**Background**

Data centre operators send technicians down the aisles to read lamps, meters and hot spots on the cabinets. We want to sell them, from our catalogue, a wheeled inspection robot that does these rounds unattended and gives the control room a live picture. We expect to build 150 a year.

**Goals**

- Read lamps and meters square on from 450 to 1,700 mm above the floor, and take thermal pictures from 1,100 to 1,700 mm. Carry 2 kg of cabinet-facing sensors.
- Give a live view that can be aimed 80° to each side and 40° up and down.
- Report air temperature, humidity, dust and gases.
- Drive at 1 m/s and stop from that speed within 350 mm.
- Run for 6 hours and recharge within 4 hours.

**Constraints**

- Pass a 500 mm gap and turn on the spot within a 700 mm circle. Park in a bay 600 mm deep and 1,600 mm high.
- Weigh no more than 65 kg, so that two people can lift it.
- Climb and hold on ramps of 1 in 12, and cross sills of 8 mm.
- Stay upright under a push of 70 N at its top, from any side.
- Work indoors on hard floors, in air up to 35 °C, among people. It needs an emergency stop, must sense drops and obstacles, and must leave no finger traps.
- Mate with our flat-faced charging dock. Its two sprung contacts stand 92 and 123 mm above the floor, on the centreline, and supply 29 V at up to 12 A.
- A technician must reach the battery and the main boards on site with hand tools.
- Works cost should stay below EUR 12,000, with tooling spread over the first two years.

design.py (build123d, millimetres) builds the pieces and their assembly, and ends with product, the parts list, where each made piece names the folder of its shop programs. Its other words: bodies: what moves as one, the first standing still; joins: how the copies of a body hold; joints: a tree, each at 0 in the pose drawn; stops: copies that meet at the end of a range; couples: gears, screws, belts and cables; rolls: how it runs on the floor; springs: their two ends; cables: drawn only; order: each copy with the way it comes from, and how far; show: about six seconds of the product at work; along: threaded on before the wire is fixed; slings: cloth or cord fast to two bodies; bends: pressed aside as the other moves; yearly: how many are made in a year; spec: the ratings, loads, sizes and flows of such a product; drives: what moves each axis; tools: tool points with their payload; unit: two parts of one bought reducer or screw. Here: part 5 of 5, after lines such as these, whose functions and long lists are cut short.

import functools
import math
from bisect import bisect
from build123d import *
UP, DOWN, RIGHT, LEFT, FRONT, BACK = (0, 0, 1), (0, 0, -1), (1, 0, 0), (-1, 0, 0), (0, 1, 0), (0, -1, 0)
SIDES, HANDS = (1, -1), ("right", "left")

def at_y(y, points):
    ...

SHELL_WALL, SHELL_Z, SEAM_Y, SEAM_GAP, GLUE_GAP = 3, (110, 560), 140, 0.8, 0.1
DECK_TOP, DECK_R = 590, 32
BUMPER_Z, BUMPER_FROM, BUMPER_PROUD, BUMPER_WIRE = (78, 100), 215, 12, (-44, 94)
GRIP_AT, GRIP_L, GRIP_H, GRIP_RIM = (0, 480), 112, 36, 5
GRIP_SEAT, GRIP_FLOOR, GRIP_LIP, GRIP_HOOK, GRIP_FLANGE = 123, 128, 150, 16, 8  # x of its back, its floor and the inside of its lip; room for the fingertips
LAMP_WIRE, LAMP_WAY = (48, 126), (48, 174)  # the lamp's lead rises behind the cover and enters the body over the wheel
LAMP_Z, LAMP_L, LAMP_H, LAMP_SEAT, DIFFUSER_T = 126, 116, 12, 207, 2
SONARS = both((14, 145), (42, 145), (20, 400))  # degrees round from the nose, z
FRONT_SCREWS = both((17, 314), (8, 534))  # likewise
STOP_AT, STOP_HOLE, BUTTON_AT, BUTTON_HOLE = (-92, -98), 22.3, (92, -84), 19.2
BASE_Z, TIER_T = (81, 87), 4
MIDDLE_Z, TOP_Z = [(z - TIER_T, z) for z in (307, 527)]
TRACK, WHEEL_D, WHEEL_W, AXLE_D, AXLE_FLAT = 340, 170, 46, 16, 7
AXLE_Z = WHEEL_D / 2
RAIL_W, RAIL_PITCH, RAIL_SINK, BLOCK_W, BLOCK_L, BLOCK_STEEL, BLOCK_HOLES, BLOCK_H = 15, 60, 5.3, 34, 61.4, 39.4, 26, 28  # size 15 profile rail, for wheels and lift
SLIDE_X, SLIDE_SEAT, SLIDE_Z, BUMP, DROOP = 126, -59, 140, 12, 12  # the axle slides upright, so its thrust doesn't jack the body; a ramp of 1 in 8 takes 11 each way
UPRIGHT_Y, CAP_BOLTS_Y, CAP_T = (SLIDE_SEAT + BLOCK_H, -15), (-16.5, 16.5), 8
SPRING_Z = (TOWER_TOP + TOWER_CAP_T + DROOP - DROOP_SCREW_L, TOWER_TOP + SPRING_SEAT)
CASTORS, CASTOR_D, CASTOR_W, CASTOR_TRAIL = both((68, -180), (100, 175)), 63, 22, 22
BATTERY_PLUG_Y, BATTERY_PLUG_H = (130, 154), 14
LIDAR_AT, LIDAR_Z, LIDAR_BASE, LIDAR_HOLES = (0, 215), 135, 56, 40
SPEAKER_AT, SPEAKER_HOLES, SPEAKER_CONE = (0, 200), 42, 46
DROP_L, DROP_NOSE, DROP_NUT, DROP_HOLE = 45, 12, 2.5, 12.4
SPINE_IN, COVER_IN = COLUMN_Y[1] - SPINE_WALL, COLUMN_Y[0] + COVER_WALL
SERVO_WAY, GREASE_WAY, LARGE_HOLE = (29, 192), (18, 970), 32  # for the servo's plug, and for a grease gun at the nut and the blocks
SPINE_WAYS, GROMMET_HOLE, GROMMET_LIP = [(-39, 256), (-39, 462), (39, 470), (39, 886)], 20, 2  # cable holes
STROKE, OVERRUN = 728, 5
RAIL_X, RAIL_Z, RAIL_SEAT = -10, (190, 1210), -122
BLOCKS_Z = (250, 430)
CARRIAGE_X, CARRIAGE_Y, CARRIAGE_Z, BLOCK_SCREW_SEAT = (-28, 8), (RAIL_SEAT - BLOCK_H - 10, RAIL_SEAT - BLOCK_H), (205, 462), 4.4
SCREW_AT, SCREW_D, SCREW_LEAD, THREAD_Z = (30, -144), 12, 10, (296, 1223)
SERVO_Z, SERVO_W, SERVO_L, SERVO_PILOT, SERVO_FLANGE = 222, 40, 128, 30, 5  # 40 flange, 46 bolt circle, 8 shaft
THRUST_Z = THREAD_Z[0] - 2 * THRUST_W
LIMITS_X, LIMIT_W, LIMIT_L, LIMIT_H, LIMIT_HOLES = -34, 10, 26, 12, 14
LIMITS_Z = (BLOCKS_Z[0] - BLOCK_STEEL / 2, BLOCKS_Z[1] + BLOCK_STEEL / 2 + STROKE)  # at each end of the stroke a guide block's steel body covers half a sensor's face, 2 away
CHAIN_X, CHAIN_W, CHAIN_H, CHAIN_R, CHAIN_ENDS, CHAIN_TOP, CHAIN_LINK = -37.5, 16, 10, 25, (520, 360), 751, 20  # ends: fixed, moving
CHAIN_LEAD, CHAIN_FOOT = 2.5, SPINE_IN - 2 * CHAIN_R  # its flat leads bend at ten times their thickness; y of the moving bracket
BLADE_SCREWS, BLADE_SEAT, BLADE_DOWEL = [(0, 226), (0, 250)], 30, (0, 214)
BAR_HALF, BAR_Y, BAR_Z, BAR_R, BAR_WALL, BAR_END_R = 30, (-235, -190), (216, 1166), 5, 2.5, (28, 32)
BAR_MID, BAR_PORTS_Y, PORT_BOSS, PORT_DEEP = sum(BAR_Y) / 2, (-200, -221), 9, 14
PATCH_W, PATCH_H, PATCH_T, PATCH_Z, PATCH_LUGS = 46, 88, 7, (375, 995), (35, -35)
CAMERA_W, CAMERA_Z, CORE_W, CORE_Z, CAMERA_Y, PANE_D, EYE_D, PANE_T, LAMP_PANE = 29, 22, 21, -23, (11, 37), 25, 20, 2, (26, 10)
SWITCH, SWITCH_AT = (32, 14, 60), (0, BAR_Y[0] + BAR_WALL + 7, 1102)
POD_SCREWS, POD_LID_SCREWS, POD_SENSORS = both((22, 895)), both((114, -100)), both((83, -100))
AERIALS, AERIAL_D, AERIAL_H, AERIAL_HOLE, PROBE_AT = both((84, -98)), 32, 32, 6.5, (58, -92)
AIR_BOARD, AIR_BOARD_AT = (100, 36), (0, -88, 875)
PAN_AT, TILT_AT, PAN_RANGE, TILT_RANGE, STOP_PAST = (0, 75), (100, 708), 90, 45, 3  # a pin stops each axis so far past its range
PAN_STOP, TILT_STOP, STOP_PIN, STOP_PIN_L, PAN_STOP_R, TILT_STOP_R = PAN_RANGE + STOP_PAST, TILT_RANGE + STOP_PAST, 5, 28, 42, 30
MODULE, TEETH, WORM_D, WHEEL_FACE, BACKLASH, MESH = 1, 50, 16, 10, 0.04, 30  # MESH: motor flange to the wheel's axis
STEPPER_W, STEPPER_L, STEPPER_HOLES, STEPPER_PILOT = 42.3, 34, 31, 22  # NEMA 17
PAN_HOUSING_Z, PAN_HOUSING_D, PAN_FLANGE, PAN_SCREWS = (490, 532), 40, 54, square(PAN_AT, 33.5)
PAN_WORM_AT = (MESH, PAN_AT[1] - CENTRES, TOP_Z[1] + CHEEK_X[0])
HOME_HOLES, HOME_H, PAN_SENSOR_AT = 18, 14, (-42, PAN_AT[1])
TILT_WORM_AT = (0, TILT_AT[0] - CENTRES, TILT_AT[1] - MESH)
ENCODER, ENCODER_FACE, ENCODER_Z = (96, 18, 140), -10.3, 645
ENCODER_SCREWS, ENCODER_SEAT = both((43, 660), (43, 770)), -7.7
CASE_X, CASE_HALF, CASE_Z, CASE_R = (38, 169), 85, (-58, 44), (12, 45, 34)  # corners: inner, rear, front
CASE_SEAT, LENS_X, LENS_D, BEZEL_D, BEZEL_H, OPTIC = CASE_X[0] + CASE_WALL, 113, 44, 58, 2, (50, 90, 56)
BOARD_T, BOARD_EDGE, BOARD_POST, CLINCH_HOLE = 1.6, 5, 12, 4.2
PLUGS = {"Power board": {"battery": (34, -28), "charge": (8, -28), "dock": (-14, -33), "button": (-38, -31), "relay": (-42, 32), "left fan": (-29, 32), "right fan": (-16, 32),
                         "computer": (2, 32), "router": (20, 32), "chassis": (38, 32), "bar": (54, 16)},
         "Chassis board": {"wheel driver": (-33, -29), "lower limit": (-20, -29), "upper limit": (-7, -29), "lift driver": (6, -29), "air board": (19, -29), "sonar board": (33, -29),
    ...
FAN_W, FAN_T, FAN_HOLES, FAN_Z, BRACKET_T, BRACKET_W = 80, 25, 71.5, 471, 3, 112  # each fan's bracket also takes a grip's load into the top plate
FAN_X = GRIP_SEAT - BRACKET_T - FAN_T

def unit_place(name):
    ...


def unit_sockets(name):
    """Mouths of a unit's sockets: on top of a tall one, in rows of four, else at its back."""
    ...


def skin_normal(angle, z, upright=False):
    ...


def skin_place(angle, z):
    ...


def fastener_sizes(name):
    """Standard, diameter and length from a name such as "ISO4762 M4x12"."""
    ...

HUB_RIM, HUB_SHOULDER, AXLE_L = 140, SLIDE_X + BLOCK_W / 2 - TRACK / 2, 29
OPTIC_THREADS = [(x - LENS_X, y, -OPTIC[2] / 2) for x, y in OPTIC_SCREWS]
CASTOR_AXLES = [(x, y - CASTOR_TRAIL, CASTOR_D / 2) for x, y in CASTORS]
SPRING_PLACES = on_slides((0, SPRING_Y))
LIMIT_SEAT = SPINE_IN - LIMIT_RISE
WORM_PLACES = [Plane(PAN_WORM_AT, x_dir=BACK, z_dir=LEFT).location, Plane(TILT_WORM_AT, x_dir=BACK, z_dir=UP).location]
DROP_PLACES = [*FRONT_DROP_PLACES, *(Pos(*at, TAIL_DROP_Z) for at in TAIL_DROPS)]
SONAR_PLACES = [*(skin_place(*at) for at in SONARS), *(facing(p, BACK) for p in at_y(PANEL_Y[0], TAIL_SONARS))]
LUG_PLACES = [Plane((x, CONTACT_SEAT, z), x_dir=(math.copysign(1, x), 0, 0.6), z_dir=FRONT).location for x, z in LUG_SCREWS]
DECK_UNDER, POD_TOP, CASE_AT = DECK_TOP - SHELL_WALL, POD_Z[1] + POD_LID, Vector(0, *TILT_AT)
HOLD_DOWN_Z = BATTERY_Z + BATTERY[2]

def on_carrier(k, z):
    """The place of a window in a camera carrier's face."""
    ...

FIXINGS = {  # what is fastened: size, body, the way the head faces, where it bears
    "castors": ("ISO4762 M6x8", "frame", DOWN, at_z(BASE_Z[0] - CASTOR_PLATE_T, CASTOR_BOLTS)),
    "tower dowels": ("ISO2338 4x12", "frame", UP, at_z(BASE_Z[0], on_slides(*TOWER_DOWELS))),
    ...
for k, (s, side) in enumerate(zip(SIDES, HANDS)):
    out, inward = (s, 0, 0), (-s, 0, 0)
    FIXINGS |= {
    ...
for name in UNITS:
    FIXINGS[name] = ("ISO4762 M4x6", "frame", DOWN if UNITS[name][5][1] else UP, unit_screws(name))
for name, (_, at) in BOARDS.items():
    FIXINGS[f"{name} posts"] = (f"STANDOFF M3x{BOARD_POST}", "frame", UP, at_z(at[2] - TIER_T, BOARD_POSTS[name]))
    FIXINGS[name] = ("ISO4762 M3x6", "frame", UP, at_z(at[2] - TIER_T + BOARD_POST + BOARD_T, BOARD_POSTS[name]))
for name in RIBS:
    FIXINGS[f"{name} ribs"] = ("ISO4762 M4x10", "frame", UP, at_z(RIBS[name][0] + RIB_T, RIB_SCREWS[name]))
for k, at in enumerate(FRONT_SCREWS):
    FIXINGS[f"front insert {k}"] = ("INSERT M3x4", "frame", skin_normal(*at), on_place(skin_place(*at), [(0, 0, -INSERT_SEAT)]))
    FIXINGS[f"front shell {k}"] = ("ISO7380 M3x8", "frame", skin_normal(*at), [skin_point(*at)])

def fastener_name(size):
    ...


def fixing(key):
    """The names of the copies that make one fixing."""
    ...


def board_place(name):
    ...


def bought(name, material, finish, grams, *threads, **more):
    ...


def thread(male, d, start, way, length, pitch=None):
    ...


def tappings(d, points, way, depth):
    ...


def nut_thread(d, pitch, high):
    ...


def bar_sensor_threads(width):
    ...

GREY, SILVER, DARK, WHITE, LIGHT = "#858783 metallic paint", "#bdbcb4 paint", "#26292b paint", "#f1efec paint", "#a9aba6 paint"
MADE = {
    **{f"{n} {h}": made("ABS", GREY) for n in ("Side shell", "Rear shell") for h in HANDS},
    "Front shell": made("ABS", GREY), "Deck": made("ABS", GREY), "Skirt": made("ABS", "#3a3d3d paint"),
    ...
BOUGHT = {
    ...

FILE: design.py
    "Thermal camera": bought("thermal camera core 21 x 21, Ethernet, 12 V 1 W", "aluminium", "black paint", 30, *bar_sensor_threads(CORE_W)),
    "Code scanner": bought("QR code scanner module 21 x 21, Ethernet, 12 V 1 W", "ABS", "black plastic", 20, *bar_sensor_threads(CORE_W)),
    "Fill lamp": bought("LED fill lamp module 12 V 1 W, self-adhesive", "aluminium", "white plastic", 7),
    "Ethernet switch": bought("five-port Ethernet switch module, 12 V 1 W, passes 12 V on to each port", "aluminium", "black paint", 30),
    "Pane": bought("anti-reflection glass disc 25 x 2", "glass", "clear", 2.5), "Scanner window": bought("anti-reflection glass disc 20 x 2", "glass", "clear", 1.6),
    "Lamp pane": bought("glass pane 26 x 10 x 2", "glass", "clear", 1.3),
    "Germanium window": bought("germanium window 20 x 2", "glass", LIGHT, 3.3), "Head window": bought("glass disc 51 x 2", "glass", "clear", 10),
    "Gas sensor": bought("CO, CO2 and formaldehyde sensor module, 5 V", "ABS", "white plastic", 25), "Dust sensor": bought("laser particle sensor module, 5 V", "steel", "blue paint", 28),
    "Aerial": bought("5G and Wi-Fi stub aerial 32 x 32, bulkhead 1/4-36", "ABS", "black plastic", 24, thread(True, 6.35, (0, 0, 0), DOWN, 9, 0.7)),
    "Climate probe": bought("temperature and humidity probe, bulkhead 1/4-36", "PA6", "white plastic", 4, thread(True, 6.35, (0, 0, 0), DOWN, 9, 0.7)),
    "Bulkhead nut": bought("bulkhead nut 1/4-36, 8 across flats", "brass", "brass", 0.5, nut_thread(6.35, 0.7, 2)),
    "Video encoder": bought("network video encoder, 12 V 3 W", "aluminium", "aluminium", 150, *tappings(3, at_y(0, ENCODER_SCREWS), BACK, 7)),
    "Zoom camera": bought("zoom block camera 20x, 12 V 4 W", "steel", "black paint", 240, *tappings(3, OPTIC_THREADS, UP, 6)),
    "Floodlight": bought("LED floodlight module 12 V 3 W", "aluminium", "aluminium", 220, *tappings(3, OPTIC_THREADS, UP, 6)),
    **{fastener_name(f[0]): {"bought": f[0]} for f in FIXINGS.values()}}


def copies(*names):
    """"Post 1 4" stands for Post-1 to Post-4, "Post 3" for Post-3 and "Deck" for Deck-1."""
    out = []
    for name in names:
        words = name.split()
        numbers = [int(w) for w in words if w.isdigit()] or [1]
        out += [f"{' '.join(w for w in words if not w.isdigit())}-{n}" for n in range(numbers[0], numbers[-1] + 1)]
    return out


BODIES = {
    "frame": copies("Base plate"),
    "axle": copies("Axle beam", "Wheel carrier 1 2", "Wheel block 1 2", "Axle cap 1 2", "Hub stator 1 2", "Droop screw 1 2"),
    **{f"{h} wheel": copies(f"Hub rotor {k + 1}", f"Tyre {k + 1}") for k, h in enumerate(HANDS)},
    **{f"castor fork {k}": copies(f"Castor fork {k}") for k in range(1, 5)},
    **{f"castor wheel {k}": copies(f"Castor wheel {k}") for k in range(1, 5)},
    "carriage": copies("Carriage", "Guide block 1 2", "Nut holder", "Ball nut", "Blade", "Bar tube", "Bar top cap", "Bar bottom cap", "Camera carrier 1 2", "Bar camera 1 2",
                       "Code scanner", "Thermal camera", "Fill lamp 1 2", "Pane 1 2", "Lamp pane 1 2", "Scanner window", "Germanium window", "Bar cover 1 2", "Ethernet switch", "Chain spacer 1 2"),
    "lift screw": copies("Ball screw", "Locknut", "Coupling", "Lift servo shaft", "Thrust inner ring 1 2", "Top inner ring", "Screw circlip"),
    "head": copies("Pan shaft", "Cable liner", "Pan circlip", "Shaft inner ring 1 2", "Worm wheel 1", "Home flag 1", "Hub 1", "Turntable", "Head foot", "Tilt cheek 1 2", "Shaft outer ring 3 4",
                   "Worm frame 2", "Worm bush 2", "Stepper 2", "Home sensor 2", "Head hood right", "Head hood left", "Hood sleeve 1 4", "Video encoder"),
    "pan worm": copies("Worm 1", "Worm clip 1", "Stepper shaft 1"), "tilt worm": copies("Worm 2", "Worm clip 2", "Stepper shaft 2"),
    "cameras": copies("Tilt shaft", "Window liner", "Shaft inner ring 3 4", "Worm wheel 2", "Home flag 2", "Hub 2 3", "Camera case right", "Camera case left", "Case lid right", "Case lid left", "Hatch 1 2",
                      "Floodlight", "Zoom camera", "Head window 1 2", "Case sleeve 1 8"),
    "stop button": copies("Stop button head")}
for key, (_, body_name, *_) in FIXINGS.items():
    BODIES[body_name] += fixing(key)


def join(how, piece, *others):
    return [[copies(piece)[0], other, how] for other in copies(*others)]


def pressed_in(key, piece):
    return [[copy, copies(piece)[0], "press"] for copy in fixing(key)]


JOINS = [
    *join("press", "Front shell", "Sonar 1 6"), *join("press", "Tail panel", "Sonar 7 8"), *join("glue", "Skirt", "Bumper"),
    *join("glue", "Column cover", "Brush 1 2"), *join("glue", "Pod", "Gas sensor", "Dust sensor"),
    *join("glue", "Camera carrier 1", "Pane 1", "Lamp pane 1", "Scanner window", "Fill lamp 1"), *join("glue", "Camera carrier 2", "Pane 2", "Lamp pane 2", "Germanium window", "Fill lamp 2"),
    *join("glue", "Bar top cap", "Ethernet switch"),
    *join("clamp", "Coupling", "Ball screw", "Lift servo shaft"), *join("press", "Ball screw", "Thrust inner ring 1 2", "Top inner ring"),
    *join("snap", "Ball screw", "Screw circlip"), *join("snap", "Pan shaft", "Pan circlip"),
    *join("press", "Motor mount", "Thrust outer ring 1 2"), *join("snap", "Spine", "Grommet 1 4", "Large grommet", "Blind grommet"), *join("glue", "Tilt shaft", "Window liner"),
    *join("snap", "Middle plate", "Long edge guard", "Square edge guard 1 2"), *join("snap", "Top plate", "Square edge guard 3 6", "Narrow edge guard"),
    *join("press", "Pan housing", "Shaft outer ring 1 2"), *join("press", "Pan shaft", "Shaft inner ring 1 2"), *join("press", "Tilt shaft", "Shaft inner ring 3 4"),
    *pressed_in("column cap inserts", "Column cap"), *pressed_in("bar top inserts", "Bar top cap"), *pressed_in("blade dowel", "Carriage"),
    *pressed_in("tower dowels", "Base plate"), *pressed_in("lidar dowels", "Base plate"), *pressed_in("spine dowels", "Spine"), *pressed_in("pan stop", "Head foot"), *pressed_in("tilt stops", "Tilt cheek 2"),
    *pressed_in("Power board posts", "Middle plate"), *pressed_in("Chassis board posts", "Middle plate"), *pressed_in("Sonar board posts", "Top plate")]
for k, h in enumerate(HANDS):
    JOINS += [*join("glue", f"Side shell {h}", f"Side rib lower {h}", f"Grip {h}", f"Wheel cover {h}"),
              *join("glue", f"Rear shell {h}", f"Rear rib lower {h}", f"Rear rib upper {h}"),
              *join("glue", f"Wheel cover {h}", f"Lamp board {k + 1}", f"Diffuser {k + 1}"), *join("glue", f"Camera case {h}", f"Head window {k + 1}"),
              *join("press", f"Head hood {h}", f"Hood sleeve {2 * k + 1} {2 * k + 2}"), *join("press", f"Camera case {h}", f"Case sleeve {4 * k + 1} {4 * k + 4}"),
              *join("press", f"Tilt cheek {k + 1}", f"Shaft outer ring {k + 3}"), *join("glue", f"Spring cap {k + 1}", f"Droop ring {k + 1}"),
              *pressed_in(f"bar cover inserts {k}", f"Bar cover {k + 1}"), *pressed_in(f"{h} cheek dowel", "Head foot"),
              *pressed_in(f"front insert {2 * k}", "Front rib lower"), *pressed_in(f"front insert {2 * k + 1}", "Front rib upper"),
              *join("press", f"Worm frame {k + 1}", f"Worm bush {k + 1}"), *join("snap", f"Worm {k + 1}", f"Worm clip {k + 1}")]


def joint(name, kind, on, moves, at, axis, limits=None, **more):
    return {"name": name, "type": kind, "on": on, "moves": moves, "at": list(at), "axis": list(axis), **({"range": list(limits)} if limits else {}), **more}


JOINTS = [
    joint("suspension", "slide", "frame", "axle", (SLIDE_X, UPRIGHT_Y[0], SLIDE_Z), UP, (-DROOP, BUMP)),
    *(joint(f"{h} wheel", "hinge", "axle", f"{h} wheel", (s * TRACK / 2, 0, AXLE_Z), RIGHT) for s, h in zip(SIDES, HANDS)),
    *(joint(f"castor swivel {k + 1}", "hinge", "frame", f"castor fork {k + 1}", (*at, BASE_Z[0]), UP) for k, at in enumerate(CASTORS)),
    *(joint(f"castor wheel {k + 1}", "hinge", f"castor fork {k + 1}", f"castor wheel {k + 1}", at, RIGHT) for k, at in enumerate(CASTOR_AXLES)),
    joint("lift", "slide", "frame", "carriage", (RAIL_X, CARRIAGE_Y[1], BLOCKS_Z[0]), UP, (-OVERRUN, STROKE + OVERRUN)),
    joint("lift screw", "hinge", "frame", "lift screw", (*SCREW_AT, THRUST_Z), UP),
    joint("pan", "hinge", "frame", "head", (*PAN_AT, PAN_HOUSING_Z[1]), UP, (-PAN_STOP, PAN_STOP)),
    joint("pan worm", "hinge", "frame", "pan worm", PAN_WORM_AT, LEFT),
    joint("tilt", "hinge", "head", "cameras", (0, *TILT_AT), RIGHT, (-TILT_STOP, TILT_STOP)),
    joint("tilt worm", "hinge", "head", "tilt worm", TILT_WORM_AT, UP),
    joint("stop button", "slide", "frame", "stop button", (*STOP_AT, DECK_TOP), DOWN, (0, 5), holds_by=["Stop button head-1", "Stop button body-1"])]


def put(*names, way=None, travel=40, **more):
    found = [c for n in names for c in ([n] if n.startswith("@") else copies(n))]
    return {"put": found, **({"from": list(way), "travel": travel} if way else {}), **more}


def drive(*keys, sunk=0, **more):
    """One step for each fixing, driven in along its own axis."""
    return [{"put": fixing(key), "from": list(FIXINGS[key][2]), "travel": fastener_sizes(FIXINGS[key][0])[2] + sunk + 10, **more} for key in keys]


def clinch(key):
    return {"put": fixing(key), "from": list(DOWN), "travel": 20}


def group(name, *steps):
    return {"group": name, "steps": list(steps)}


def bearing(kind, k, way, travel=30):
    return put(f"{kind} inner ring {k}", f"{kind} outer ring {k}", way=way, travel=travel)


def wheel_steps(k, s, h):
    """Tower, slide, motor and spring go together on the bench, and down onto the dowels as one. The droop screw draws the spring down before the cap is screwed to the tower."""
    n, guide = k + 1, f"Wheel block-{k + 1}"
    return [group(f"{h} wheel unit", put(f"Spring tower {n}"), put(f"Wheel rail {n}", f"Wheel block {n}", way=FRONT),
                  *drive(f"{h} rail foot", aside={guide: [0, 0, 10]}), *drive(f"{h} rail head", aside={guide: [0, 0, -4]}),
                  put(f"Wheel carrier {n}", way=FRONT), *drive(f"{h} carrier"), put(f"Hub stator {n}", f"Hub rotor {n}", f"Tyre {n}", way=(s, 0, 0), travel=60),
                  put(f"Axle cap {n}", way=DOWN), *drive(f"{h} axle cap"), put(f"Spring {n}", way=UP, travel=80),
                  group(f"{h} spring cap", put(f"Spring cap {n}"), put(f"Buffer {n}", way=DOWN, travel=15), put(f"Droop ring {n}", way=UP, travel=15)), put(f"@{h} spring cap", way=UP),
                  put(f"Droop screw {n}", way=UP, travel=120), *drive(f"{h} spring cap")),
            put(f"@{h} wheel unit", way=UP, travel=160)]


def drop_steps(k):
    """A drop sensor goes into its seat nose first, between its two nuts."""
    back = tuple(DROP_PLACES[k].z_axis.direction)
    return [group(f"drop sensor {k + 1}", put(f"Drop sensor {k + 1}"), put(f"Drop sensor nut {2 * k + 2}", way=back)),
            put(f"@drop sensor {k + 1}", way=back, travel=18), put(f"Drop sensor nut {2 * k + 1}", way=tuple(-v for v in back), travel=15)]


def carrier_steps(k, sensor, window):
    n = k + 1
    return [group(f"window {n}", put(f"Camera carrier {n}"), put(f"Fill lamp {n}", way=RIGHT), put(f"Bar camera {n}", sensor, way=RIGHT),
                  *drive(f"bar camera {k}", f"bar sensor {k}"), put(f"Pane {n}", f"Lamp pane {n}", window, way=LEFT)), put(f"@window {n}", way=LEFT, travel=60), *drive(f"camera carrier {k}"),
            group(f"bar cover {n}", put(f"Bar cover {n}"), *drive(f"bar cover inserts {k}")), put(f"@bar cover {n}", way=BACK, travel=60), *drive(f"bar cover {k}")]


def worm_drive(name, k, way, side):
    """Bush, worm and motor all come through the frame's foot; the set screw is tightened last, so that the motor takes thrust one way only."""
    return group(f"{name} drive", put(f"Worm frame {k}"), put(f"Worm bush {k}", way=way, travel=60), put(f"Worm {k}", way=way, travel=60), put(f"Worm clip {k}", way=side),
                 put(f"Stepper {k}", f"Stepper shaft {k}", way=way), *drive(f"{name} motor", f"{name} worm"))


def wheel_with_flag(name, k, way):
    return group(f"{name} gear", put(f"Worm wheel {k}"), put(f"Home flag {k}", way=way), *drive(f"{name} flag"))


def rear_shell_steps(s, h):
    return [group(f"{h} rear shell", put(f"Rear shell {h}"), put(f"Rear rib lower {h}", f"Rear rib upper {h}", way=FRONT)), put(f"@{h} rear shell", path=[[4 * s, 0, 0], [0, -120, 0]])]


def side_shell_steps(k, s, h):
    out, inward = (s, 0, 0), (-s, 0, 0)
    return [group(f"{h} side shell", put(f"Side shell {h}"), put(f"Side rib lower {h}", f"Grip {h}", way=inward), put(f"Wheel cover {h}", way=out),
                  put(f"Lamp board {k + 1}", way=out), put(f"Diffuser {k + 1}", way=out)), put(f"@{h} side shell", way=out, travel=120), *drive(f"{h} grip", sunk=40)]


def hood_steps(k, s, h):
    return [group(f"{h} hood", put(f"Head hood {h}"), put(f"Hood sleeve {2 * k + 1} {2 * k + 2}", way=(s, 0, 0))), put(f"@{h} hood", way=(s, 0, 0), travel=80), *drive(f"{h} hood")]


def case_steps(k, s, h, optic):
    return [group(f"{h} case", put(f"Camera case {h}"), put(f"Case sleeve {4 * k + 1} {4 * k + 4}", way=(-s, 0, 0)), put(f"Hub {k + 2}", way=UP, travel=90), *drive(f"{h} case"), put(optic, way=UP, travel=90), *drive(f"{h} optic", sunk=25),
                  put(f"Head window {k + 1}", way=FRONT), put(f"Case lid {h}", way=UP), *drive(f"{h} case lid", sunk=100)),
            put(f"@{h} case", way=(s, 0, 0), travel=80), *drive(f"{h} hub", sunk=CASE_HALF), put(f"Hatch {k + 1}", way=BACK, travel=12), *drive(f"{h} hatch")]


ORDER = [
    put("Base plate"),
    *(put(f"Castor plate {k}", f"Castor fork {k}", f"Castor wheel {k}", way=DOWN) for k in range(1, 5)), *drive("castors"), put("Skirt post 1 6", way=DOWN),
    *drive("tower dowels", "lidar dowels"),
    *wheel_steps(0, 1, "right"), *wheel_steps(1, -1, "left"), *drive("towers"), put("Axle beam", way=DOWN), *drive("beam"),
    put("Speaker", way=UP), *drive("speaker"), *drop_steps(2), *drop_steps(3),
    group("lidar", put("Lidar bracket"), put("Lidar", way=UP), *drive("lidar")), put("@lidar", way=UP, travel=80), *drive("lidar bracket"),
    put("Battery tray", way=UP), *drive("tie rods"), put("Tray nut 1 2", way=UP, travel=200), put("Battery", way=UP, travel=220), put("Buffer 5 6", way=UP, travel=200),
    put("Hold-down bar", way=UP), put("Hold-down nut 1 2", way=UP),
    group("tail", put("Tail panel"), put("Charging bar 1 2", "Sonar 7 8", way=BACK), put("Lug sleeve 1 2", way=FRONT), put("Ring lug 1 2", way=FRONT), *drive("charging bars")), put("@tail", way=BACK), *drive("tail panel"),

    group("column", put("Spine"), *drive("spine dowels"), put("Grommet 1 4", "Large grommet", "Blind grommet", way=FRONT), put("Rail", "Guide block 1 2", way=BACK, travel=80), *drive("rail outer"),
          *drive("rail under the blocks", aside={f"Guide block-{k}": [0, 0, 5 * RAIL_PITCH] for k in (1, 2)}),
          put("Stop block", "Limit bracket 1 2", way=BACK, travel=80), *drive("stop block", "limit brackets"), put("Limit sensor 1 2", way=BACK, travel=80), *drive("limit sensors"),
          put("Buffer 3", way=UP, travel=12),
          put("Carriage", way=BACK), *drive("guide blocks", "blade dowel"),
          group("screw drive", put("Ball screw", "Ball nut"), put("Nut holder", way=UP, travel=960), *drive("ball nut"),
                put("Bearing retainer", way=DOWN, travel=60), bearing("Thrust", 2, DOWN, 60), bearing("Thrust", 1, DOWN, 50), put("Locknut", way=DOWN),
                put("Motor mount", way=DOWN, travel=60), *drive("retainer"), put("Coupling", way=DOWN, travel=60), put("Lift servo", "Lift servo shaft", way=DOWN), *drive("servo"),
                put("Top block", way=UP), put("Buffer 4", way=DOWN), bearing("Top", 1, UP), put("Screw circlip", way=UP)),
          put("@screw drive", way=BACK, travel=90), *drive("motor mount", "top block", "nut holder"),
          put("Chain spacer 1 2", way=BACK), put("Drag chain", in_place="threaded"), *drive("chain's fixed end", "chain's moving end"),
          group("cover", put("Column cover"), put("Brush 1 2", way=FRONT)), put("@cover", way=BACK), *drive("right column cover", "left column cover"),
          group("cap", put("Column cap"), *drive("column cap inserts")), put("@cap", way=UP), *drive("column cap"),
          put("Column foot", way=FRONT), *drive("foot to spine"), put("Blade", way=BACK, travel=70), *drive("blade", sunk=BLADE_SEAT),
          group("bar", put("Bar tube"), *carrier_steps(0, "Code scanner", "Scanner window"), *carrier_steps(1, "Thermal camera", "Germanium window"),
                group("bar cap", put("Bar top cap"), *drive("bar top inserts"), put("Ethernet switch", path=[[0, 5, 0], [0, 0, -80]])), put("@bar cap", way=UP, travel=100), *drive("bar top cap")),
          put("@bar", way=UP, travel=100), *drive("bar tube"), put("Bar bottom cap", way=DOWN), *drive("bar bottom cap", sunk=20)),
    put("@column", way=UP, travel=220), *drive("foot to base"),
    put("Post 1 4", way=UP), put("Post nut 1 4", way=DOWN, travel=12),
    group("middle tier", put("Middle plate"), put("Long edge guard", "Square edge guard 1 2", way=UP), clinch("Power board posts"), clinch("Chassis board posts"), put("Wheel driver", "Lift driver", way=DOWN), *drive("Wheel driver", "Lift driver"),
          put("Drop sensor holder 1 2", way=DOWN), *drive("drop holders"), *drop_steps(0), *drop_steps(1),
          put("Computer", "Contactor", "Safety relay", "RFID reader", "Power board", "Chassis board", way=UP),
          *drive("Computer", "Contactor", "Safety relay", "RFID reader", "Power board", "Chassis board")),
    put("@middle tier", path=[[0, 0, 60], [0, 400, 0]]), put("Post 5 8", way=UP),
    group("top tier", put("Top plate"), put("Square edge guard 3 6", "Narrow edge guard", way=UP), clinch("Sonar board posts"),
          *(step for k, (s, h) in enumerate(zip(SIDES, HANDS))
            for step in (group(f"{h} fan", put(f"Fan bracket {k + 1}"), put(f"Fan {k + 1}", way=(-s, 0, 0)), *drive(f"{h} fan")), put(f"@{h} fan", way=DOWN))),
          *drive("fan brackets"), put("Router", way=DOWN), put("Home sensor 1", "Stepper driver", "Sonar board", way=UP), *drive("Router", "pan sensor", "Stepper driver", "Sonar board"),
          group("pan spindle", put("Pan housing"), bearing("Shaft", 2, UP), put("Pan shaft", way=UP, travel=80), bearing("Shaft", 1, DOWN), put("Pan circlip", way=DOWN), put("Cable liner", way=UP, travel=130)),
          put("@pan spindle", way=UP, travel=80), *drive("pan housing"), wheel_with_flag("pan", 1, DOWN), put("@pan gear", way=UP, travel=70), *drive("pan wheel"), put("Hub 1", way=UP), *drive("pan hub"),
          worm_drive("pan", 1, RIGHT, DOWN), put("@pan drive", path=[[0, -6, 0], [0, 0, 100]]), *drive("pan frame")),
    put("@top tier", path=[[0, 0, 110], [0, 400, 0]]), *drive("top plate"), put("Column brace", way=UP), *drive("brace to plate", "brace to spine"),
    put("Deck post 1 4", way=UP),
    *(step for k, level in enumerate(("lower", "upper"))
      for step in (group(f"{level} rib", put(f"Front rib {level}"), *drive(f"front insert {k}", f"front insert {k + 2}")), put(f"@{level} rib", way=FRONT, travel=120))),
    *drive("front lower ribs", "front upper ribs"),
    *rear_shell_steps(1, "right"), *rear_shell_steps(-1, "left"), *drive("rear lower ribs", sunk=SHELL_Z[1] - MIDDLE_Z[1]), *drive("rear upper ribs"),
    *side_shell_steps(0, 1, "right"), *side_shell_steps(1, -1, "left"), *drive("side lower ribs", sunk=SHELL_Z[1] - MIDDLE_Z[1]),
    group("deck", put("Deck"), put("Stop button body", "Stop button head", way=UP, travel=50), put("Power button", way=UP), put("Stop button nut", "Power button nut", way=DOWN)),
    put("@deck", path=[[0, 0, 70], [0, 450, 0]]), put("Pan collar", way=UP), *drive("collar"),
    put("Turntable", way=UP), group("head foot", put("Head foot"), *drive("right cheek dowel", "left cheek dowel", "pan stop")), put("@head foot", way=UP), *drive("head foot"),
    group("left cheek", put("Tilt cheek 2"), *drive("tilt stops"), bearing("Shaft", 4, RIGHT), put("Home sensor 2", way=RIGHT), *drive("tilt sensor")), put("@left cheek", way=LEFT), *drive("left cheek"),
    group("tilt spindle", put("Tilt shaft"), put("Window liner", way=DOWN), wheel_with_flag("tilt", 2, LEFT), put("@tilt gear", way=RIGHT, travel=100), *drive("tilt wheel")), put("@tilt spindle", way=RIGHT, travel=120),
    worm_drive("tilt", 2, DOWN, LEFT), put("@tilt drive", way=BACK, travel=60), *drive("left tilt frame"),
    group("right cheek", put("Tilt cheek 1"), bearing("Shaft", 3, LEFT)), put("@right cheek", way=RIGHT, travel=90),
    *drive("right cheek", "right tilt frame"),
    *hood_steps(1, -1, "left"), put("Video encoder", way=RIGHT, travel=100), *hood_steps(0, 1, "right"), *drive("encoder"),
    *case_steps(0, 1, "right", "Floodlight"), *case_steps(1, -1, "left", "Zoom camera"),
    group("pod", put("Pod"), put("Air board", "Gas sensor", "Dust sensor", way=UP), *drive("air board")), put("@pod", way=FRONT, travel=60), *drive("pod"),
    group("pod lid", put("Pod lid"), put("Aerial 1 2", "Climate probe", way=UP), put("Bulkhead nut 1 3", way=DOWN)), put("@pod lid", way=UP), *drive("pod lid", sunk=35),
    group("skirt", put("Skirt"), put("Bumper", way=FRONT)), put("@skirt", way=DOWN, travel=130), *drive("skirt"),
    group("front", put("Front shell"), *(put(f"Sonar {k + 1}", way=skin_normal(*at)) for k, at in enumerate(SONARS))), put("@front", way=FRONT, travel=180),
    *drive(*(f"front shell {k}" for k in range(len(FRONT_SCREWS))))]

_ = None  # this coordinate stays as it is
BEND_RADIUS = 3.5  # in diameters


def lead(start, *moves, on="frame", radius=0):
    """Corners of a cable's way from one of its ends, with their radius where it is more than the usual."""
    points = [tuple(start)]
    for move in moves:
        points.append(tuple(old if new is None else new for old, new in zip(points[-1], move)))
    return [(on, Vector(p), radius) for p in points]


def cable(d, *leads, colour="black"):
    """Runs along the leads, the last one backward, and rounds each corner."""
    way = [corner for part in (*leads[:-1], leads[-1][::-1]) for corner in part]
    legs = [b[1] - a[1] for a, b in zip(way, way[1:])]
    through = [(*way[0][:2], legs[0])]
    for (on, corner, radius), before, after in zip(way[1:], legs, legs[1:]):
        reach = max(radius, BEND_RADIUS * d) * math.tan(math.radians(before.get_angle(after)) / 2)
        through += [(on, corner - before.normalized() * reach, before), (on, corner + after.normalized() * reach, after)]
    through.append((*way[-1][:2], legs[-1]))
    kept = [b for a, b in zip([None, *through], through) if a is None or (b[1] - a[1]).length > 0.5]
    return {"d": d, "finish": f"{colour} rubber", "through": [[on, [round(v, 2) for v in p], [round(v, 3) for v in heading.normalized()]] for on, p, heading in kept]}


def twin(*leads):
    """A red and a black wire side by side."""
    return [cable(1.2, *([(on, p + Vector(0.5, 0.5, 0.5) * s, r) for on, p, r in part] for part in leads), colour=colour) for s, colour in zip(SIDES, ("red", "black"))]


def socket(name, k):
    return (unit_place(name) * Pos(unit_sockets(name)[k])).position


def plug(board, name):
    return ((Pos(AIR_BOARD_AT) if board == "Air board" else board_place(board)) * Pos(*PLUGS[board][name], BOARD_T)).position


def power(name):
    return plug("Power board", name)


def chassis(name):
    return plug("Chassis board", name)


def arch(d, start, end, level, **more):
    """Up from one plug, across, and down into the other."""
    return cable(d, lead(start, (_, _, level)), lead(end, (_, _, level)), **more)


def to_computer(k, level):
    return lead(socket("Computer", k), (_, 29, _), (_, _, level))


def side_cables(k, s, h):
    """What each side has: status lamp, fan, two drop sensors and four sonars."""
    backs = [[(skin_place(s * angle, z) * Pos(0, 0, -depth)).position for depth in (20, 29)] for angle, z in SONARS[:3]]
    ups = [[(s * 108, 160, _), (s * 130, 106, 235), (_, _, 440), (s * 78, 100, 490)], [(s * 135, 160, _), (s * 132, 99, 225), (_, _, 445), (s * 86, 94, 495)], [(s * 94, 100, 440)]]
    ups[0].insert(0, (s * 76, 200, _))
    front_drop, tail_drop = [[(place * Pos(0, 0, DROP_L + far)).position for far in (0, 12)] for place in DROP_PLACES[k::2]]
    return [cable(2, lead((s * LAMP_SEAT, LAMP_WIRE[0], LAMP_Z + LAMP_H / 2), (s * 204.5, _, 154), (s * 200.5, _, LAMP_WAY[1] + 1.5), (s * 186, _, _), (s * 170, 80, 200), (s * 130, 92, 260), (_, _, 404 + 14 * k), (s * 84, 80, _)),
                  lead(chassis(f"{h} lamp"), (_, _, 404 + 14 * k))),
            cable(3, lead(*front_drop, (s * 113, 136, _), (_, 106, _), (_, _, 376 + 6 * k), (s * 88, 90, _)), lead(chassis(f"{h} drop"), (_, _, 376 + 6 * k))),
            cable(3, lead(*tail_drop, (s * 100, -170, 170), (s * 68, -130, 230), (_, -100.5, 262), (_, _, 388)), lead(chassis(f"{h} tail drop"), (_, _, 388), (_, -100.5, _))),
            *twin(lead((s * (FAN_X + 6), -18, FAN_Z - FAN_W / 2), (_, _, 414)), lead(power(f"{h} fan") + Vector(0, 0, 0.5), (_, _, 414))),
            *(cable(2, lead(*backs[n], *ups[n], (_, _, 560 + 6 * n), (_, -25 - 9 * n, _)), lead(plug("Sonar board", f"{h} {n}"), (_, _, 560 + 6 * n))) for n in range(3)),
            cable(2, lead((SONAR_PLACES[6 + k] * Pos(0, 0, -20)).position, (_, -200, _), (s * 90, -160, 170), (s * 62, -130, 230), (_, -100.5, 262), (_, _, 340), (_, -106, 360), (_, _, 440), (s * 55, -78, 500), (_, _, 556)),
                  lead(plug("Sonar board", f"{h} tail"), (_, _, 556)))]


def bar_cables(k, source, colour):
    """A flat lead from the body through chain and blade to the switch, and the leads of one camera carrier. All rise between the bar's right screw ports."""
    lane, y, z = CHAIN_X + CHAIN_LEAD * SIDES[1 - k], (-214, -207.5)[k], PATCH_Z[k]
    fixed_leg, moving_leg, crest, backs = SPINE_IN - CHAIN_H / 2, CHAIN_FOOT - CHAIN_H / 2, CHAIN_TOP + CHAIN_R, CAMERA_Y[1] - BAR_HALF
    to_switch = lambda x, n: lead((x, y, 1040 + 7 * n), (9 * (n - 1) + 4.5 * k, _, 1072 + 2 * n), (_, _, 1082), (_, -218 + 4 * k, 1094), (_, _, SWITCH_AT[2]), on="carriage")[::-1]
    return [cable(CHAIN_LEAD, source, lead((lane, -96, 459.5), (_, fixed_leg, _)), lead((lane, fixed_leg, crest), (_, moving_leg, _), radius=CHAIN_R),
                  lead((lane, moving_leg, 330), (lane - CHAIN_X, _, 298), (_, _, 270), (_, y, _), (_, _, 300), (26.1, _, 326), on="carriage"), to_switch(26.1, 2), colour=colour),
            *(cable(3, lead((backs, y, z + at), (x, _, _), on="carriage"), to_switch(x, n)) for n, (at, x) in enumerate(((CAMERA_Z, 19.5), (CORE_Z, 23)))),
            *twin(lead((BAR_WALL + 9 - BAR_HALF, BAR_MID, z), (-8, _, _), on="carriage"), lead((-8, BAR_MID, z + CAMERA_Z - CAMERA_W / 2), on="carriage"))]


def up_column(x):
    """From the body up the spine's corner into the pod."""
    return lead((x, SPINE_IN - 3, SPINE_WAYS[-2][1] - 3), (_, _, SPINE_WAYS[-1][1] + 3))


def up_pan(x, y, level):
    return lead((PAN_AT[0] + x, PAN_AT[1] + y, level))


BATTERY_LEADS_Z = HOLD_DOWN_Z + 8
AXLE_END = TRACK / 2 + HUB_SHOULDER - AXLE_L
LUG_ENDS = [[(place * Pos(k, 0, 2.6)).position for k in (20, 36)] for place in LUG_PLACES]
LIMIT_LEADS = [(LIMITS_X, LIMIT_SEAT - LIMIT_H / 2, z + s * LIMIT_L / 2) for s, z in zip(SIDES, LIMITS_Z)]
STEPPER_SOCKETS = [(place * Pos(STEPPER_W / 2 + 6, 0, 4.5 - STEPPER_L)).position for place in WORM_PLACES]

#   25.6 V, isolator and 40 A fuse in the pack, every lead 2 x 4 mm2: battery -> contactor -> wheel driver (30 A peak) and lift driver (20 A peak); battery -> power board.
#   29 V, 12 A charge, 2.5 mm2: bars -> power board (15 A fuse; an ideal diode keeps the bars dead off the dock) -> battery.
#   25.6 V, 7.5 A fuse, 2 x 0.75 mm2: power board -> power button -> the power board's three converters.
#   24 V, regulated, so that it stays at 24 on charge; 2 A fuse: safety relay, and through its contacts the contactor's coil and the stepper driver (1 A).
#   12 V A, 5 A fuse: computer, and through it lidar and RFID reader.
#   12 V B, a fuse for each branch: router, and through it the head (3 A); the bar's switch, and through it cameras, scanner and lamps (2 A); chassis board (1.5 A); fans (0.5 A).
#   12 V from the chassis board: status lamps, drop and limit sensors, sonar board, air board. The boards make their own 5 V and 3.3 V.
# Drivers and inputs:
#   hub motors, Hall sensors, encoders and brakes: wheel driver. Lift servo, encoder and brake: lift driver. Steppers and home sensors: stepper driver.
#   loudspeaker: the computer's built-in amplifier.
#   stop button (two channels): safety relay. At once it takes the lift's torque off and closes its brake, cuts the steppers, starts the wheel driver's
#   quick stop and tells the chassis board; a second later it drops the contactor. Without supply the three brakes close and the worms lock.
#   bumper: chassis board. While the edge is pressed or its lead is broken, a comparator there holds the wheel driver's forward-limit input low: the wheels
#   make a quick stop, keep their supply and can only back away.
#   The lift driver limits its force to 50 N over the bar's weight.
#   The wheel driver holds every start to 0.5 m/s2.
#   drop and limit sensors, status lamps, the bars' voltage: chassis board, with USB to the computer, CAN to both servo drivers, and RS-485 to stepper driver,
#   sonar board, air board and the pack's charge gauge.
#   bar: one flat Ethernet lead and one flat 12 V lead through the drag chain. Head: three leads through the pan shaft, two on through the tilt shaft.
# From 1 m/s the robot stops in a calculated 300 mm, 50 ms of delay included. Near what lidar or sonars see it slows to 0.1 m/s, and then stops in 8 of the bumper's 12 mm.
CABLES = [
    cable(8, lead((22, BATTERY_PLUG_Y[0], BATTERY_LEADS_Z), (_, 99, _), (121, _, _), (_, _, 335), (_, 126, 375), (_, _, 414)), lead(socket("Contactor", 3), (_, _, 414)), colour="red"),
    cable(8, lead(socket("Contactor", 2), (_, _, 426)), lead(socket("Wheel driver", 3), (_, -92, _), (_, _, 426)), colour="red"),
    cable(8, lead(socket("Contactor", 1), (_, _, 400)), lead(socket("Lift driver", 2), (_, -90, _), (_, _, 400)), colour="red"),
    cable(8, lead((8, BATTERY_PLUG_Y[0], BATTERY_LEADS_Z), (_, -98, _), (_, _, 356)), lead(power("battery"), (_, _, 356)), colour="red"),
    cable(3, lead((30, sum(BATTERY_PLUG_Y) / 2, BATTERY_LEADS_Z), (121, _, _), (_, 89, _), (_, _, 345), (_, 10, _)), lead(chassis("battery"), (_, _, 345)), colour="grey"),
    cable(4, lead(*LUG_ENDS[0], (_, -106, 176), (-46, -98, _), (_, _, 352)), lead(power("charge") + Vector(3.6, 0, 0), (_, _, 352)), colour="red"),
    cable(4, lead(*LUG_ENDS[1], (_, -106, 176), (-54, -98, 210), (_, _, 352)), lead(power("charge") - Vector(3.6, 0, 0), (_, _, 352))),
    cable(4, lead((*BUTTON_AT, DECK_TOP - 30), (_, _, 545), (62, -90, _), (_, _, 446)), lead(power("button"), (_, _, 446))),
    cable(3, lead((BUMPER_WIRE[0], 275, BUMPER_WIRE[1]), (_, 256, _), (-84, 220, 110), (-113, 140, 190), (_, 92, 240), (_, _, 388), (-80, 84, _)), lead(chassis("bumper"), (_, _, 388))),
    cable(3, lead(socket("Safety relay", 0), (_, _, 452), (-70, 48, _), (-20, 18, _), (84, 12, _), (_, _, 386)), lead(socket("Contactor", 0), (_, _, 386))),
    cable(3, lead(socket("Safety relay", 1), (_, _, 420)), lead(socket("Wheel driver", 2), (_, -56, _), (-60, -79, _), (_, _, 420)), colour="yellow"),
    cable(4, lead((*STOP_AT, DECK_TOP - 38), (_, _, 538), (-66, -84, _), (_, _, 440), (-84, -56, 406)), lead(socket("Safety relay", 2), (_, _, 406)), colour="yellow"),
    cable(4, lead(socket("Safety relay", 3), (_, _, 440)), lead(socket("Stepper driver", 2), (-52, _, _), (_, _, 440)), colour="red"),
    cable(3, lead(socket("Safety relay", 4), (_, _, 410)), lead(socket("Lift driver", 0), (_, -55, _), (70, -89, _), (_, _, 410)), colour="yellow"),
    cable(3, lead(socket("Safety relay", 5), (_, _, 403), (-60, 30, _), (0, 20, 372)), lead(chassis("relay"), (_, _, 372), (60, 20, _)), colour="yellow"),
    cable(4, lead(power("relay"), (_, _, 335), (_, 2, 365), (_, _, 406)), lead(socket("Safety relay", 6), (_, _, 406))),
    arch(3, power("chassis"), chassis("supply"), 345), arch(2, power("dock"), chassis("dock"), 338, colour="grey"),
    cable(4, lead(power("computer"), (_, _, 366)), to_computer(2, 366)),
    cable(4, lead(power("router"), (_, _, 470)), lead(socket("Router", 4), (_, -74, _), (_, _, 470))),
    cable(7, lead((AXLE_END, 0, AXLE_Z), (89.5, _, _), on="axle"), lead((89.5, 0, 180), (112, -40, 220), (_, -99, _), (60, _, _), (-14, -86, 228)), lead(socket("Wheel driver", 0), (_, -86, _))),
    cable(7, lead((-AXLE_END, 0, AXLE_Z), (-89.5, _, _), on="axle"), lead((-89.5, 0, 170), (-86, -56, 225)), lead(socket("Wheel driver", 4), (_, -56, _))),
    cable(7, lead(socket("Lift driver", 3), (_, -84, _)), lead((SERVO_WAY[0], SCREW_AT[1] + SERVO_W / 2 + 3, SERVO_WAY[1]), (_, -84, _)), colour="orange"),
    cable(3, lead(chassis("wheel driver"), (_, _, 340)), lead(socket("Wheel driver", 1), (_, -79, _), (_, _, 340)), colour="grey"),
    cable(3, lead(chassis("lift driver"), (_, _, 345)), lead(socket("Lift driver", 1), (_, -60, _), (67, -80, _), (_, _, 345)), colour="grey"),
    cable(3, lead(chassis("stepper driver"), (_, _, 380), (32, 12, 410), (_, _, 478)), lead(socket("Stepper driver", 1), (-52, _, _), (_, _, 478)), colour="grey"),
    cable(3, lead(chassis("sonar board"), (_, _, 460), (60, -70, 490), (_, _, 566)), lead(plug("Sonar board", "bus"), (_, _, 566)), colour="grey"),
    cable(3, lead(chassis("computer"), (_, _, 358)), to_computer(5, 358), colour="grey"),
    cable(5, lead(socket("Router", 3), (_, -76, _), (_, _, 458)), to_computer(3, 458), colour="blue"),
    cable(4, lead(socket("RFID reader", 0), (_, _, 432)), to_computer(4, 432), colour="grey"),
    cable(5, lead((0, LIDAR_AT[1] - LIDAR_BASE / 2, LIDAR_Z + 20), (_, 168, _), (_, _, 266), (-70, 104, _), (-121, 99, _), (_, _, 372), (-54, 100, _)), to_computer(0, 372), colour="blue"),
    cable(3, lead((0, SPEAKER_AT[1] - 18, BASE_Z[1] + 21), (_, 170, _), (90, _, _), (113, 140, 190), (_, 92, 240), (_, _, 394), (-33, _, _)), to_computer(1, 394)),
    cable(2.5, lead(LIMIT_LEADS[0], (_, _, 255), (-36, -110, _), (_, -99, _), (_, _, 372)), lead(chassis("lower limit"), (_, _, 372))),
    cable(2.5, lead(LIMIT_LEADS[1], (_, _, 1158), (-50.3, -124, 1144), (_, _, 290), (-42, _, 268), (_, _, 255), (-41, -99, _), (_, _, 380)), lead(chassis("upper limit"), (_, _, 380))),
    cable(4, lead(socket("Stepper driver", 0), (-40, _, _), (-10, -2, PAN_WORM_AT[2])), lead(STEPPER_SOCKETS[0], (_, -2, _))),
    cable(2, lead(socket("Stepper driver", 5), (PAN_SENSOR_AT[0], _, _)), lead((PAN_SENSOR_AT[0], PAN_AT[1] - 13, socket("Stepper driver", 5).Z))),
    cable(4, lead(socket("Stepper driver", 3), (-52, _, _), (_, _, 462)), up_pan(-3, -1.5, 462), lead(STEPPER_SOCKETS[1], (_, 8, _), (_, _, 614), (-3, 73.5, 634), on="head")),
    cable(2.5, lead(socket("Stepper driver", 4), (-52, _, _), (_, _, 470)), up_pan(-0.5, 3.5, 470), lead((-17, 133, 676), (_, _, 640), (-0.5, 78.5, _), on="head")),
    cable(5, lead(socket("Router", 2), (_, -76, _), (_, _, 466)), up_pan(2.6, -1, 466), lead((14, ENCODER_FACE, 656), (_, 10, _), (14, 40, 636), (2.6, 74, _), on="head"), colour="blue"),
    *(cable(3, lead((x, ENCODER_FACE, 736), (_, 62, _), (_, _, 688), (_, 76, _), on="head"),
            lead((s * (LENS_X - OPTIC[0] / 2), TILT_AT[0] + 1.5 * s, TILT_AT[1] + 1), (x, _, _), (_, _, 688), on="cameras")) for s, x in zip(SIDES, (-17.5, -12.5))),
    *(cable(3, lead(socket("Router", k), (_, -80, _), (x, _, SPINE_WAYS[-2][1] - 3)), up_column(x), lead((*AERIALS[k], POD_TOP - 9), (_, _, SPINE_WAYS[-1][1] + 3), (x, _, _))) for k, x in enumerate((43, 35))),
    cable(4, lead(chassis("air board"), (_, _, 420), (39, -94, 440), (_, _, SPINE_WAYS[-2][1] - 4)),
          lead(plug("Air board", "bus"), (_, _, 891), (39, -100, _), (_, SPINE_IN - 3.5, _), (_, _, SPINE_WAYS[-2][1] - 4)), colour="grey"),
    *(cable(2, lead((s * (POD_SENSORS[0][0] - 20), -88, 880), (s * 54, _, _), (s * 44, _, 896)), lead(plug("Air board", name), (_, _, 896))) for s, name in zip(SIDES, ("gas", "dust"))),
    cable(2, lead((*PROBE_AT, POD_TOP - 9), (_, _, 894), (50, -76, _)), lead(plug("Air board", "probe"), (_, _, 894))),
    *(c for k, (s, h) in enumerate(zip(SIDES, HANDS)) for c in side_cables(k, s, h)),
    *bar_cables(0, lead(socket("Router", 6), (_, -72, _), (-40, -78, 459.5)), "blue"), *bar_cables(1, lead(power("bar"), (_, _, 380), (_, -14, 400), (_, _, 436), (-35, -60, 459.5)), "red")]

product = {
    "name": "Data centre inspection robot",
    "yearly": 150,
    "pieces": {**{name: {"folder": name.lower().replace(" ", "_").replace("-", "_"), **piece} for name, piece in MADE.items()}, **BOUGHT},
    "bodies": BODIES,
    "joins": JOINS,
    "joints": JOINTS,
    "stops": [{"joint": "lift", "at": -OVERRUN, "between": ["Carriage-1", "Buffer-3"]}, {"joint": "lift", "at": STROKE + OVERRUN, "between": ["Nut holder-1", "Buffer-4"]},
              *({"joint": "suspension", "at": at, "between": [f"{piece}-{n}" for piece in pair]}
                for at, pair in ((-DROOP, ("Droop screw", "Droop ring")), (BUMP, ("Wheel carrier", "Buffer"))) for n in (1, 2)),
              *({"joint": "pan", "at": s * PAN_STOP, "between": [*fixing("pan stop"), "Pan collar-1"]} for s in SIDES),
              *({"joint": "tilt", "at": s * TILT_STOP, "between": ["Home flag-2", pin]} for s, pin in zip(SIDES, fixing("tilt stops")))],
    "couples": [{"follows": "lift screw", "drive": "lift", "ratio": -360 / SCREW_LEAD, "between": ["Ball screw-1", "Ball nut-1"], "unit": True},
                {"follows": "pan worm", "drive": "pan", "ratio": TEETH, "between": ["Worm-1", "Worm wheel-1"]},
                {"follows": "tilt worm", "drive": "tilt", "ratio": TEETH, "between": ["Worm-2", "Worm wheel-2"]}],
    # Lift: 0.32 N m x 2 pi x 0.9 / 10 mm = 180 N. Pan and tilt: 0.1 N m running x 50 x 0.33 = 1.6 N m; their worms lock.
    "drives": [*({"joint": f"{h} wheel", "by": [f"Hub stator-{k + 1}", f"Hub rotor-{k + 1}"], "rated": 5, "peak": 12, "speed": 675, "brake": True} for k, h in enumerate(HANDS)),
               {"joint": "lift", "by": ["Lift servo-1", "Lift servo shaft-1"], "rated": 180, "peak": 500, "speed": 150, "brake": True},
               {"joint": "pan", "by": ["Stepper-1", "Stepper shaft-1"], "rated": 1.5, "peak": 3, "speed": 60},
               {"joint": "tilt", "by": ["Stepper-2", "Stepper shaft-2"], "rated": 1.5, "peak": 3, "speed": 40}],
    "tools": [{"on": "Camera carrier-2", "at": list(on_carrier(1, CAMERA_Z).position), "payload_kg": 2}],
    "springs": [{"copy": f"Spring-{k + 1}", "from": ["axle", [*at, SPRING_Z[0]]], "to": ["frame", [*at, SPRING_Z[1]]]} for k, at in enumerate(SPRING_PLACES)],
    "slings": [["Drag chain-1", "frame", "carriage"]],
    "bends": [["Brush-1", "Blade-1"], ["Brush-2", "Blade-1"]],
    "rolls": {"along": list(FRONT), "wheels": [*([f"{h} wheel", f"Tyre-{k + 1}"] for k, h in enumerate(HANDS)), *([f"castor wheel {k}", f"Castor wheel-{k}"] for k in range(1, 5))]},
    "cables": CABLES,
    "order": ORDER,
    "show": [{"move": {"roll": 500}, "seconds": 1.5}, {"move": {"pan": 75, "tilt": 30, "lift": 450}, "seconds": 1.5}, {"light": True, "seconds": 0.5},
             {"move": {"pan": -60, "tilt": -25, "lift": STROKE}, "seconds": 1.5}, {"move": {"pan": 0, "tilt": 0, "lift": 0, "roll": 900}, "seconds": 2}],
    "spec": {"grams": 55000, "size": [426, 532, 1268], "volts": 25.6, "watts": 100, "run_hours": 6,
             "loads": [{"on": f"Grip {h}-1", "newtons": 275, "way": list(UP), "at": [s * (GRIP_FLOOR + GRIP_LIP) / 2, GRIP_AT[0], GRIP_AT[1] + GRIP_H / 2 + GRIP_HOOK]} for s, h in zip(SIDES, HANDS)]}}
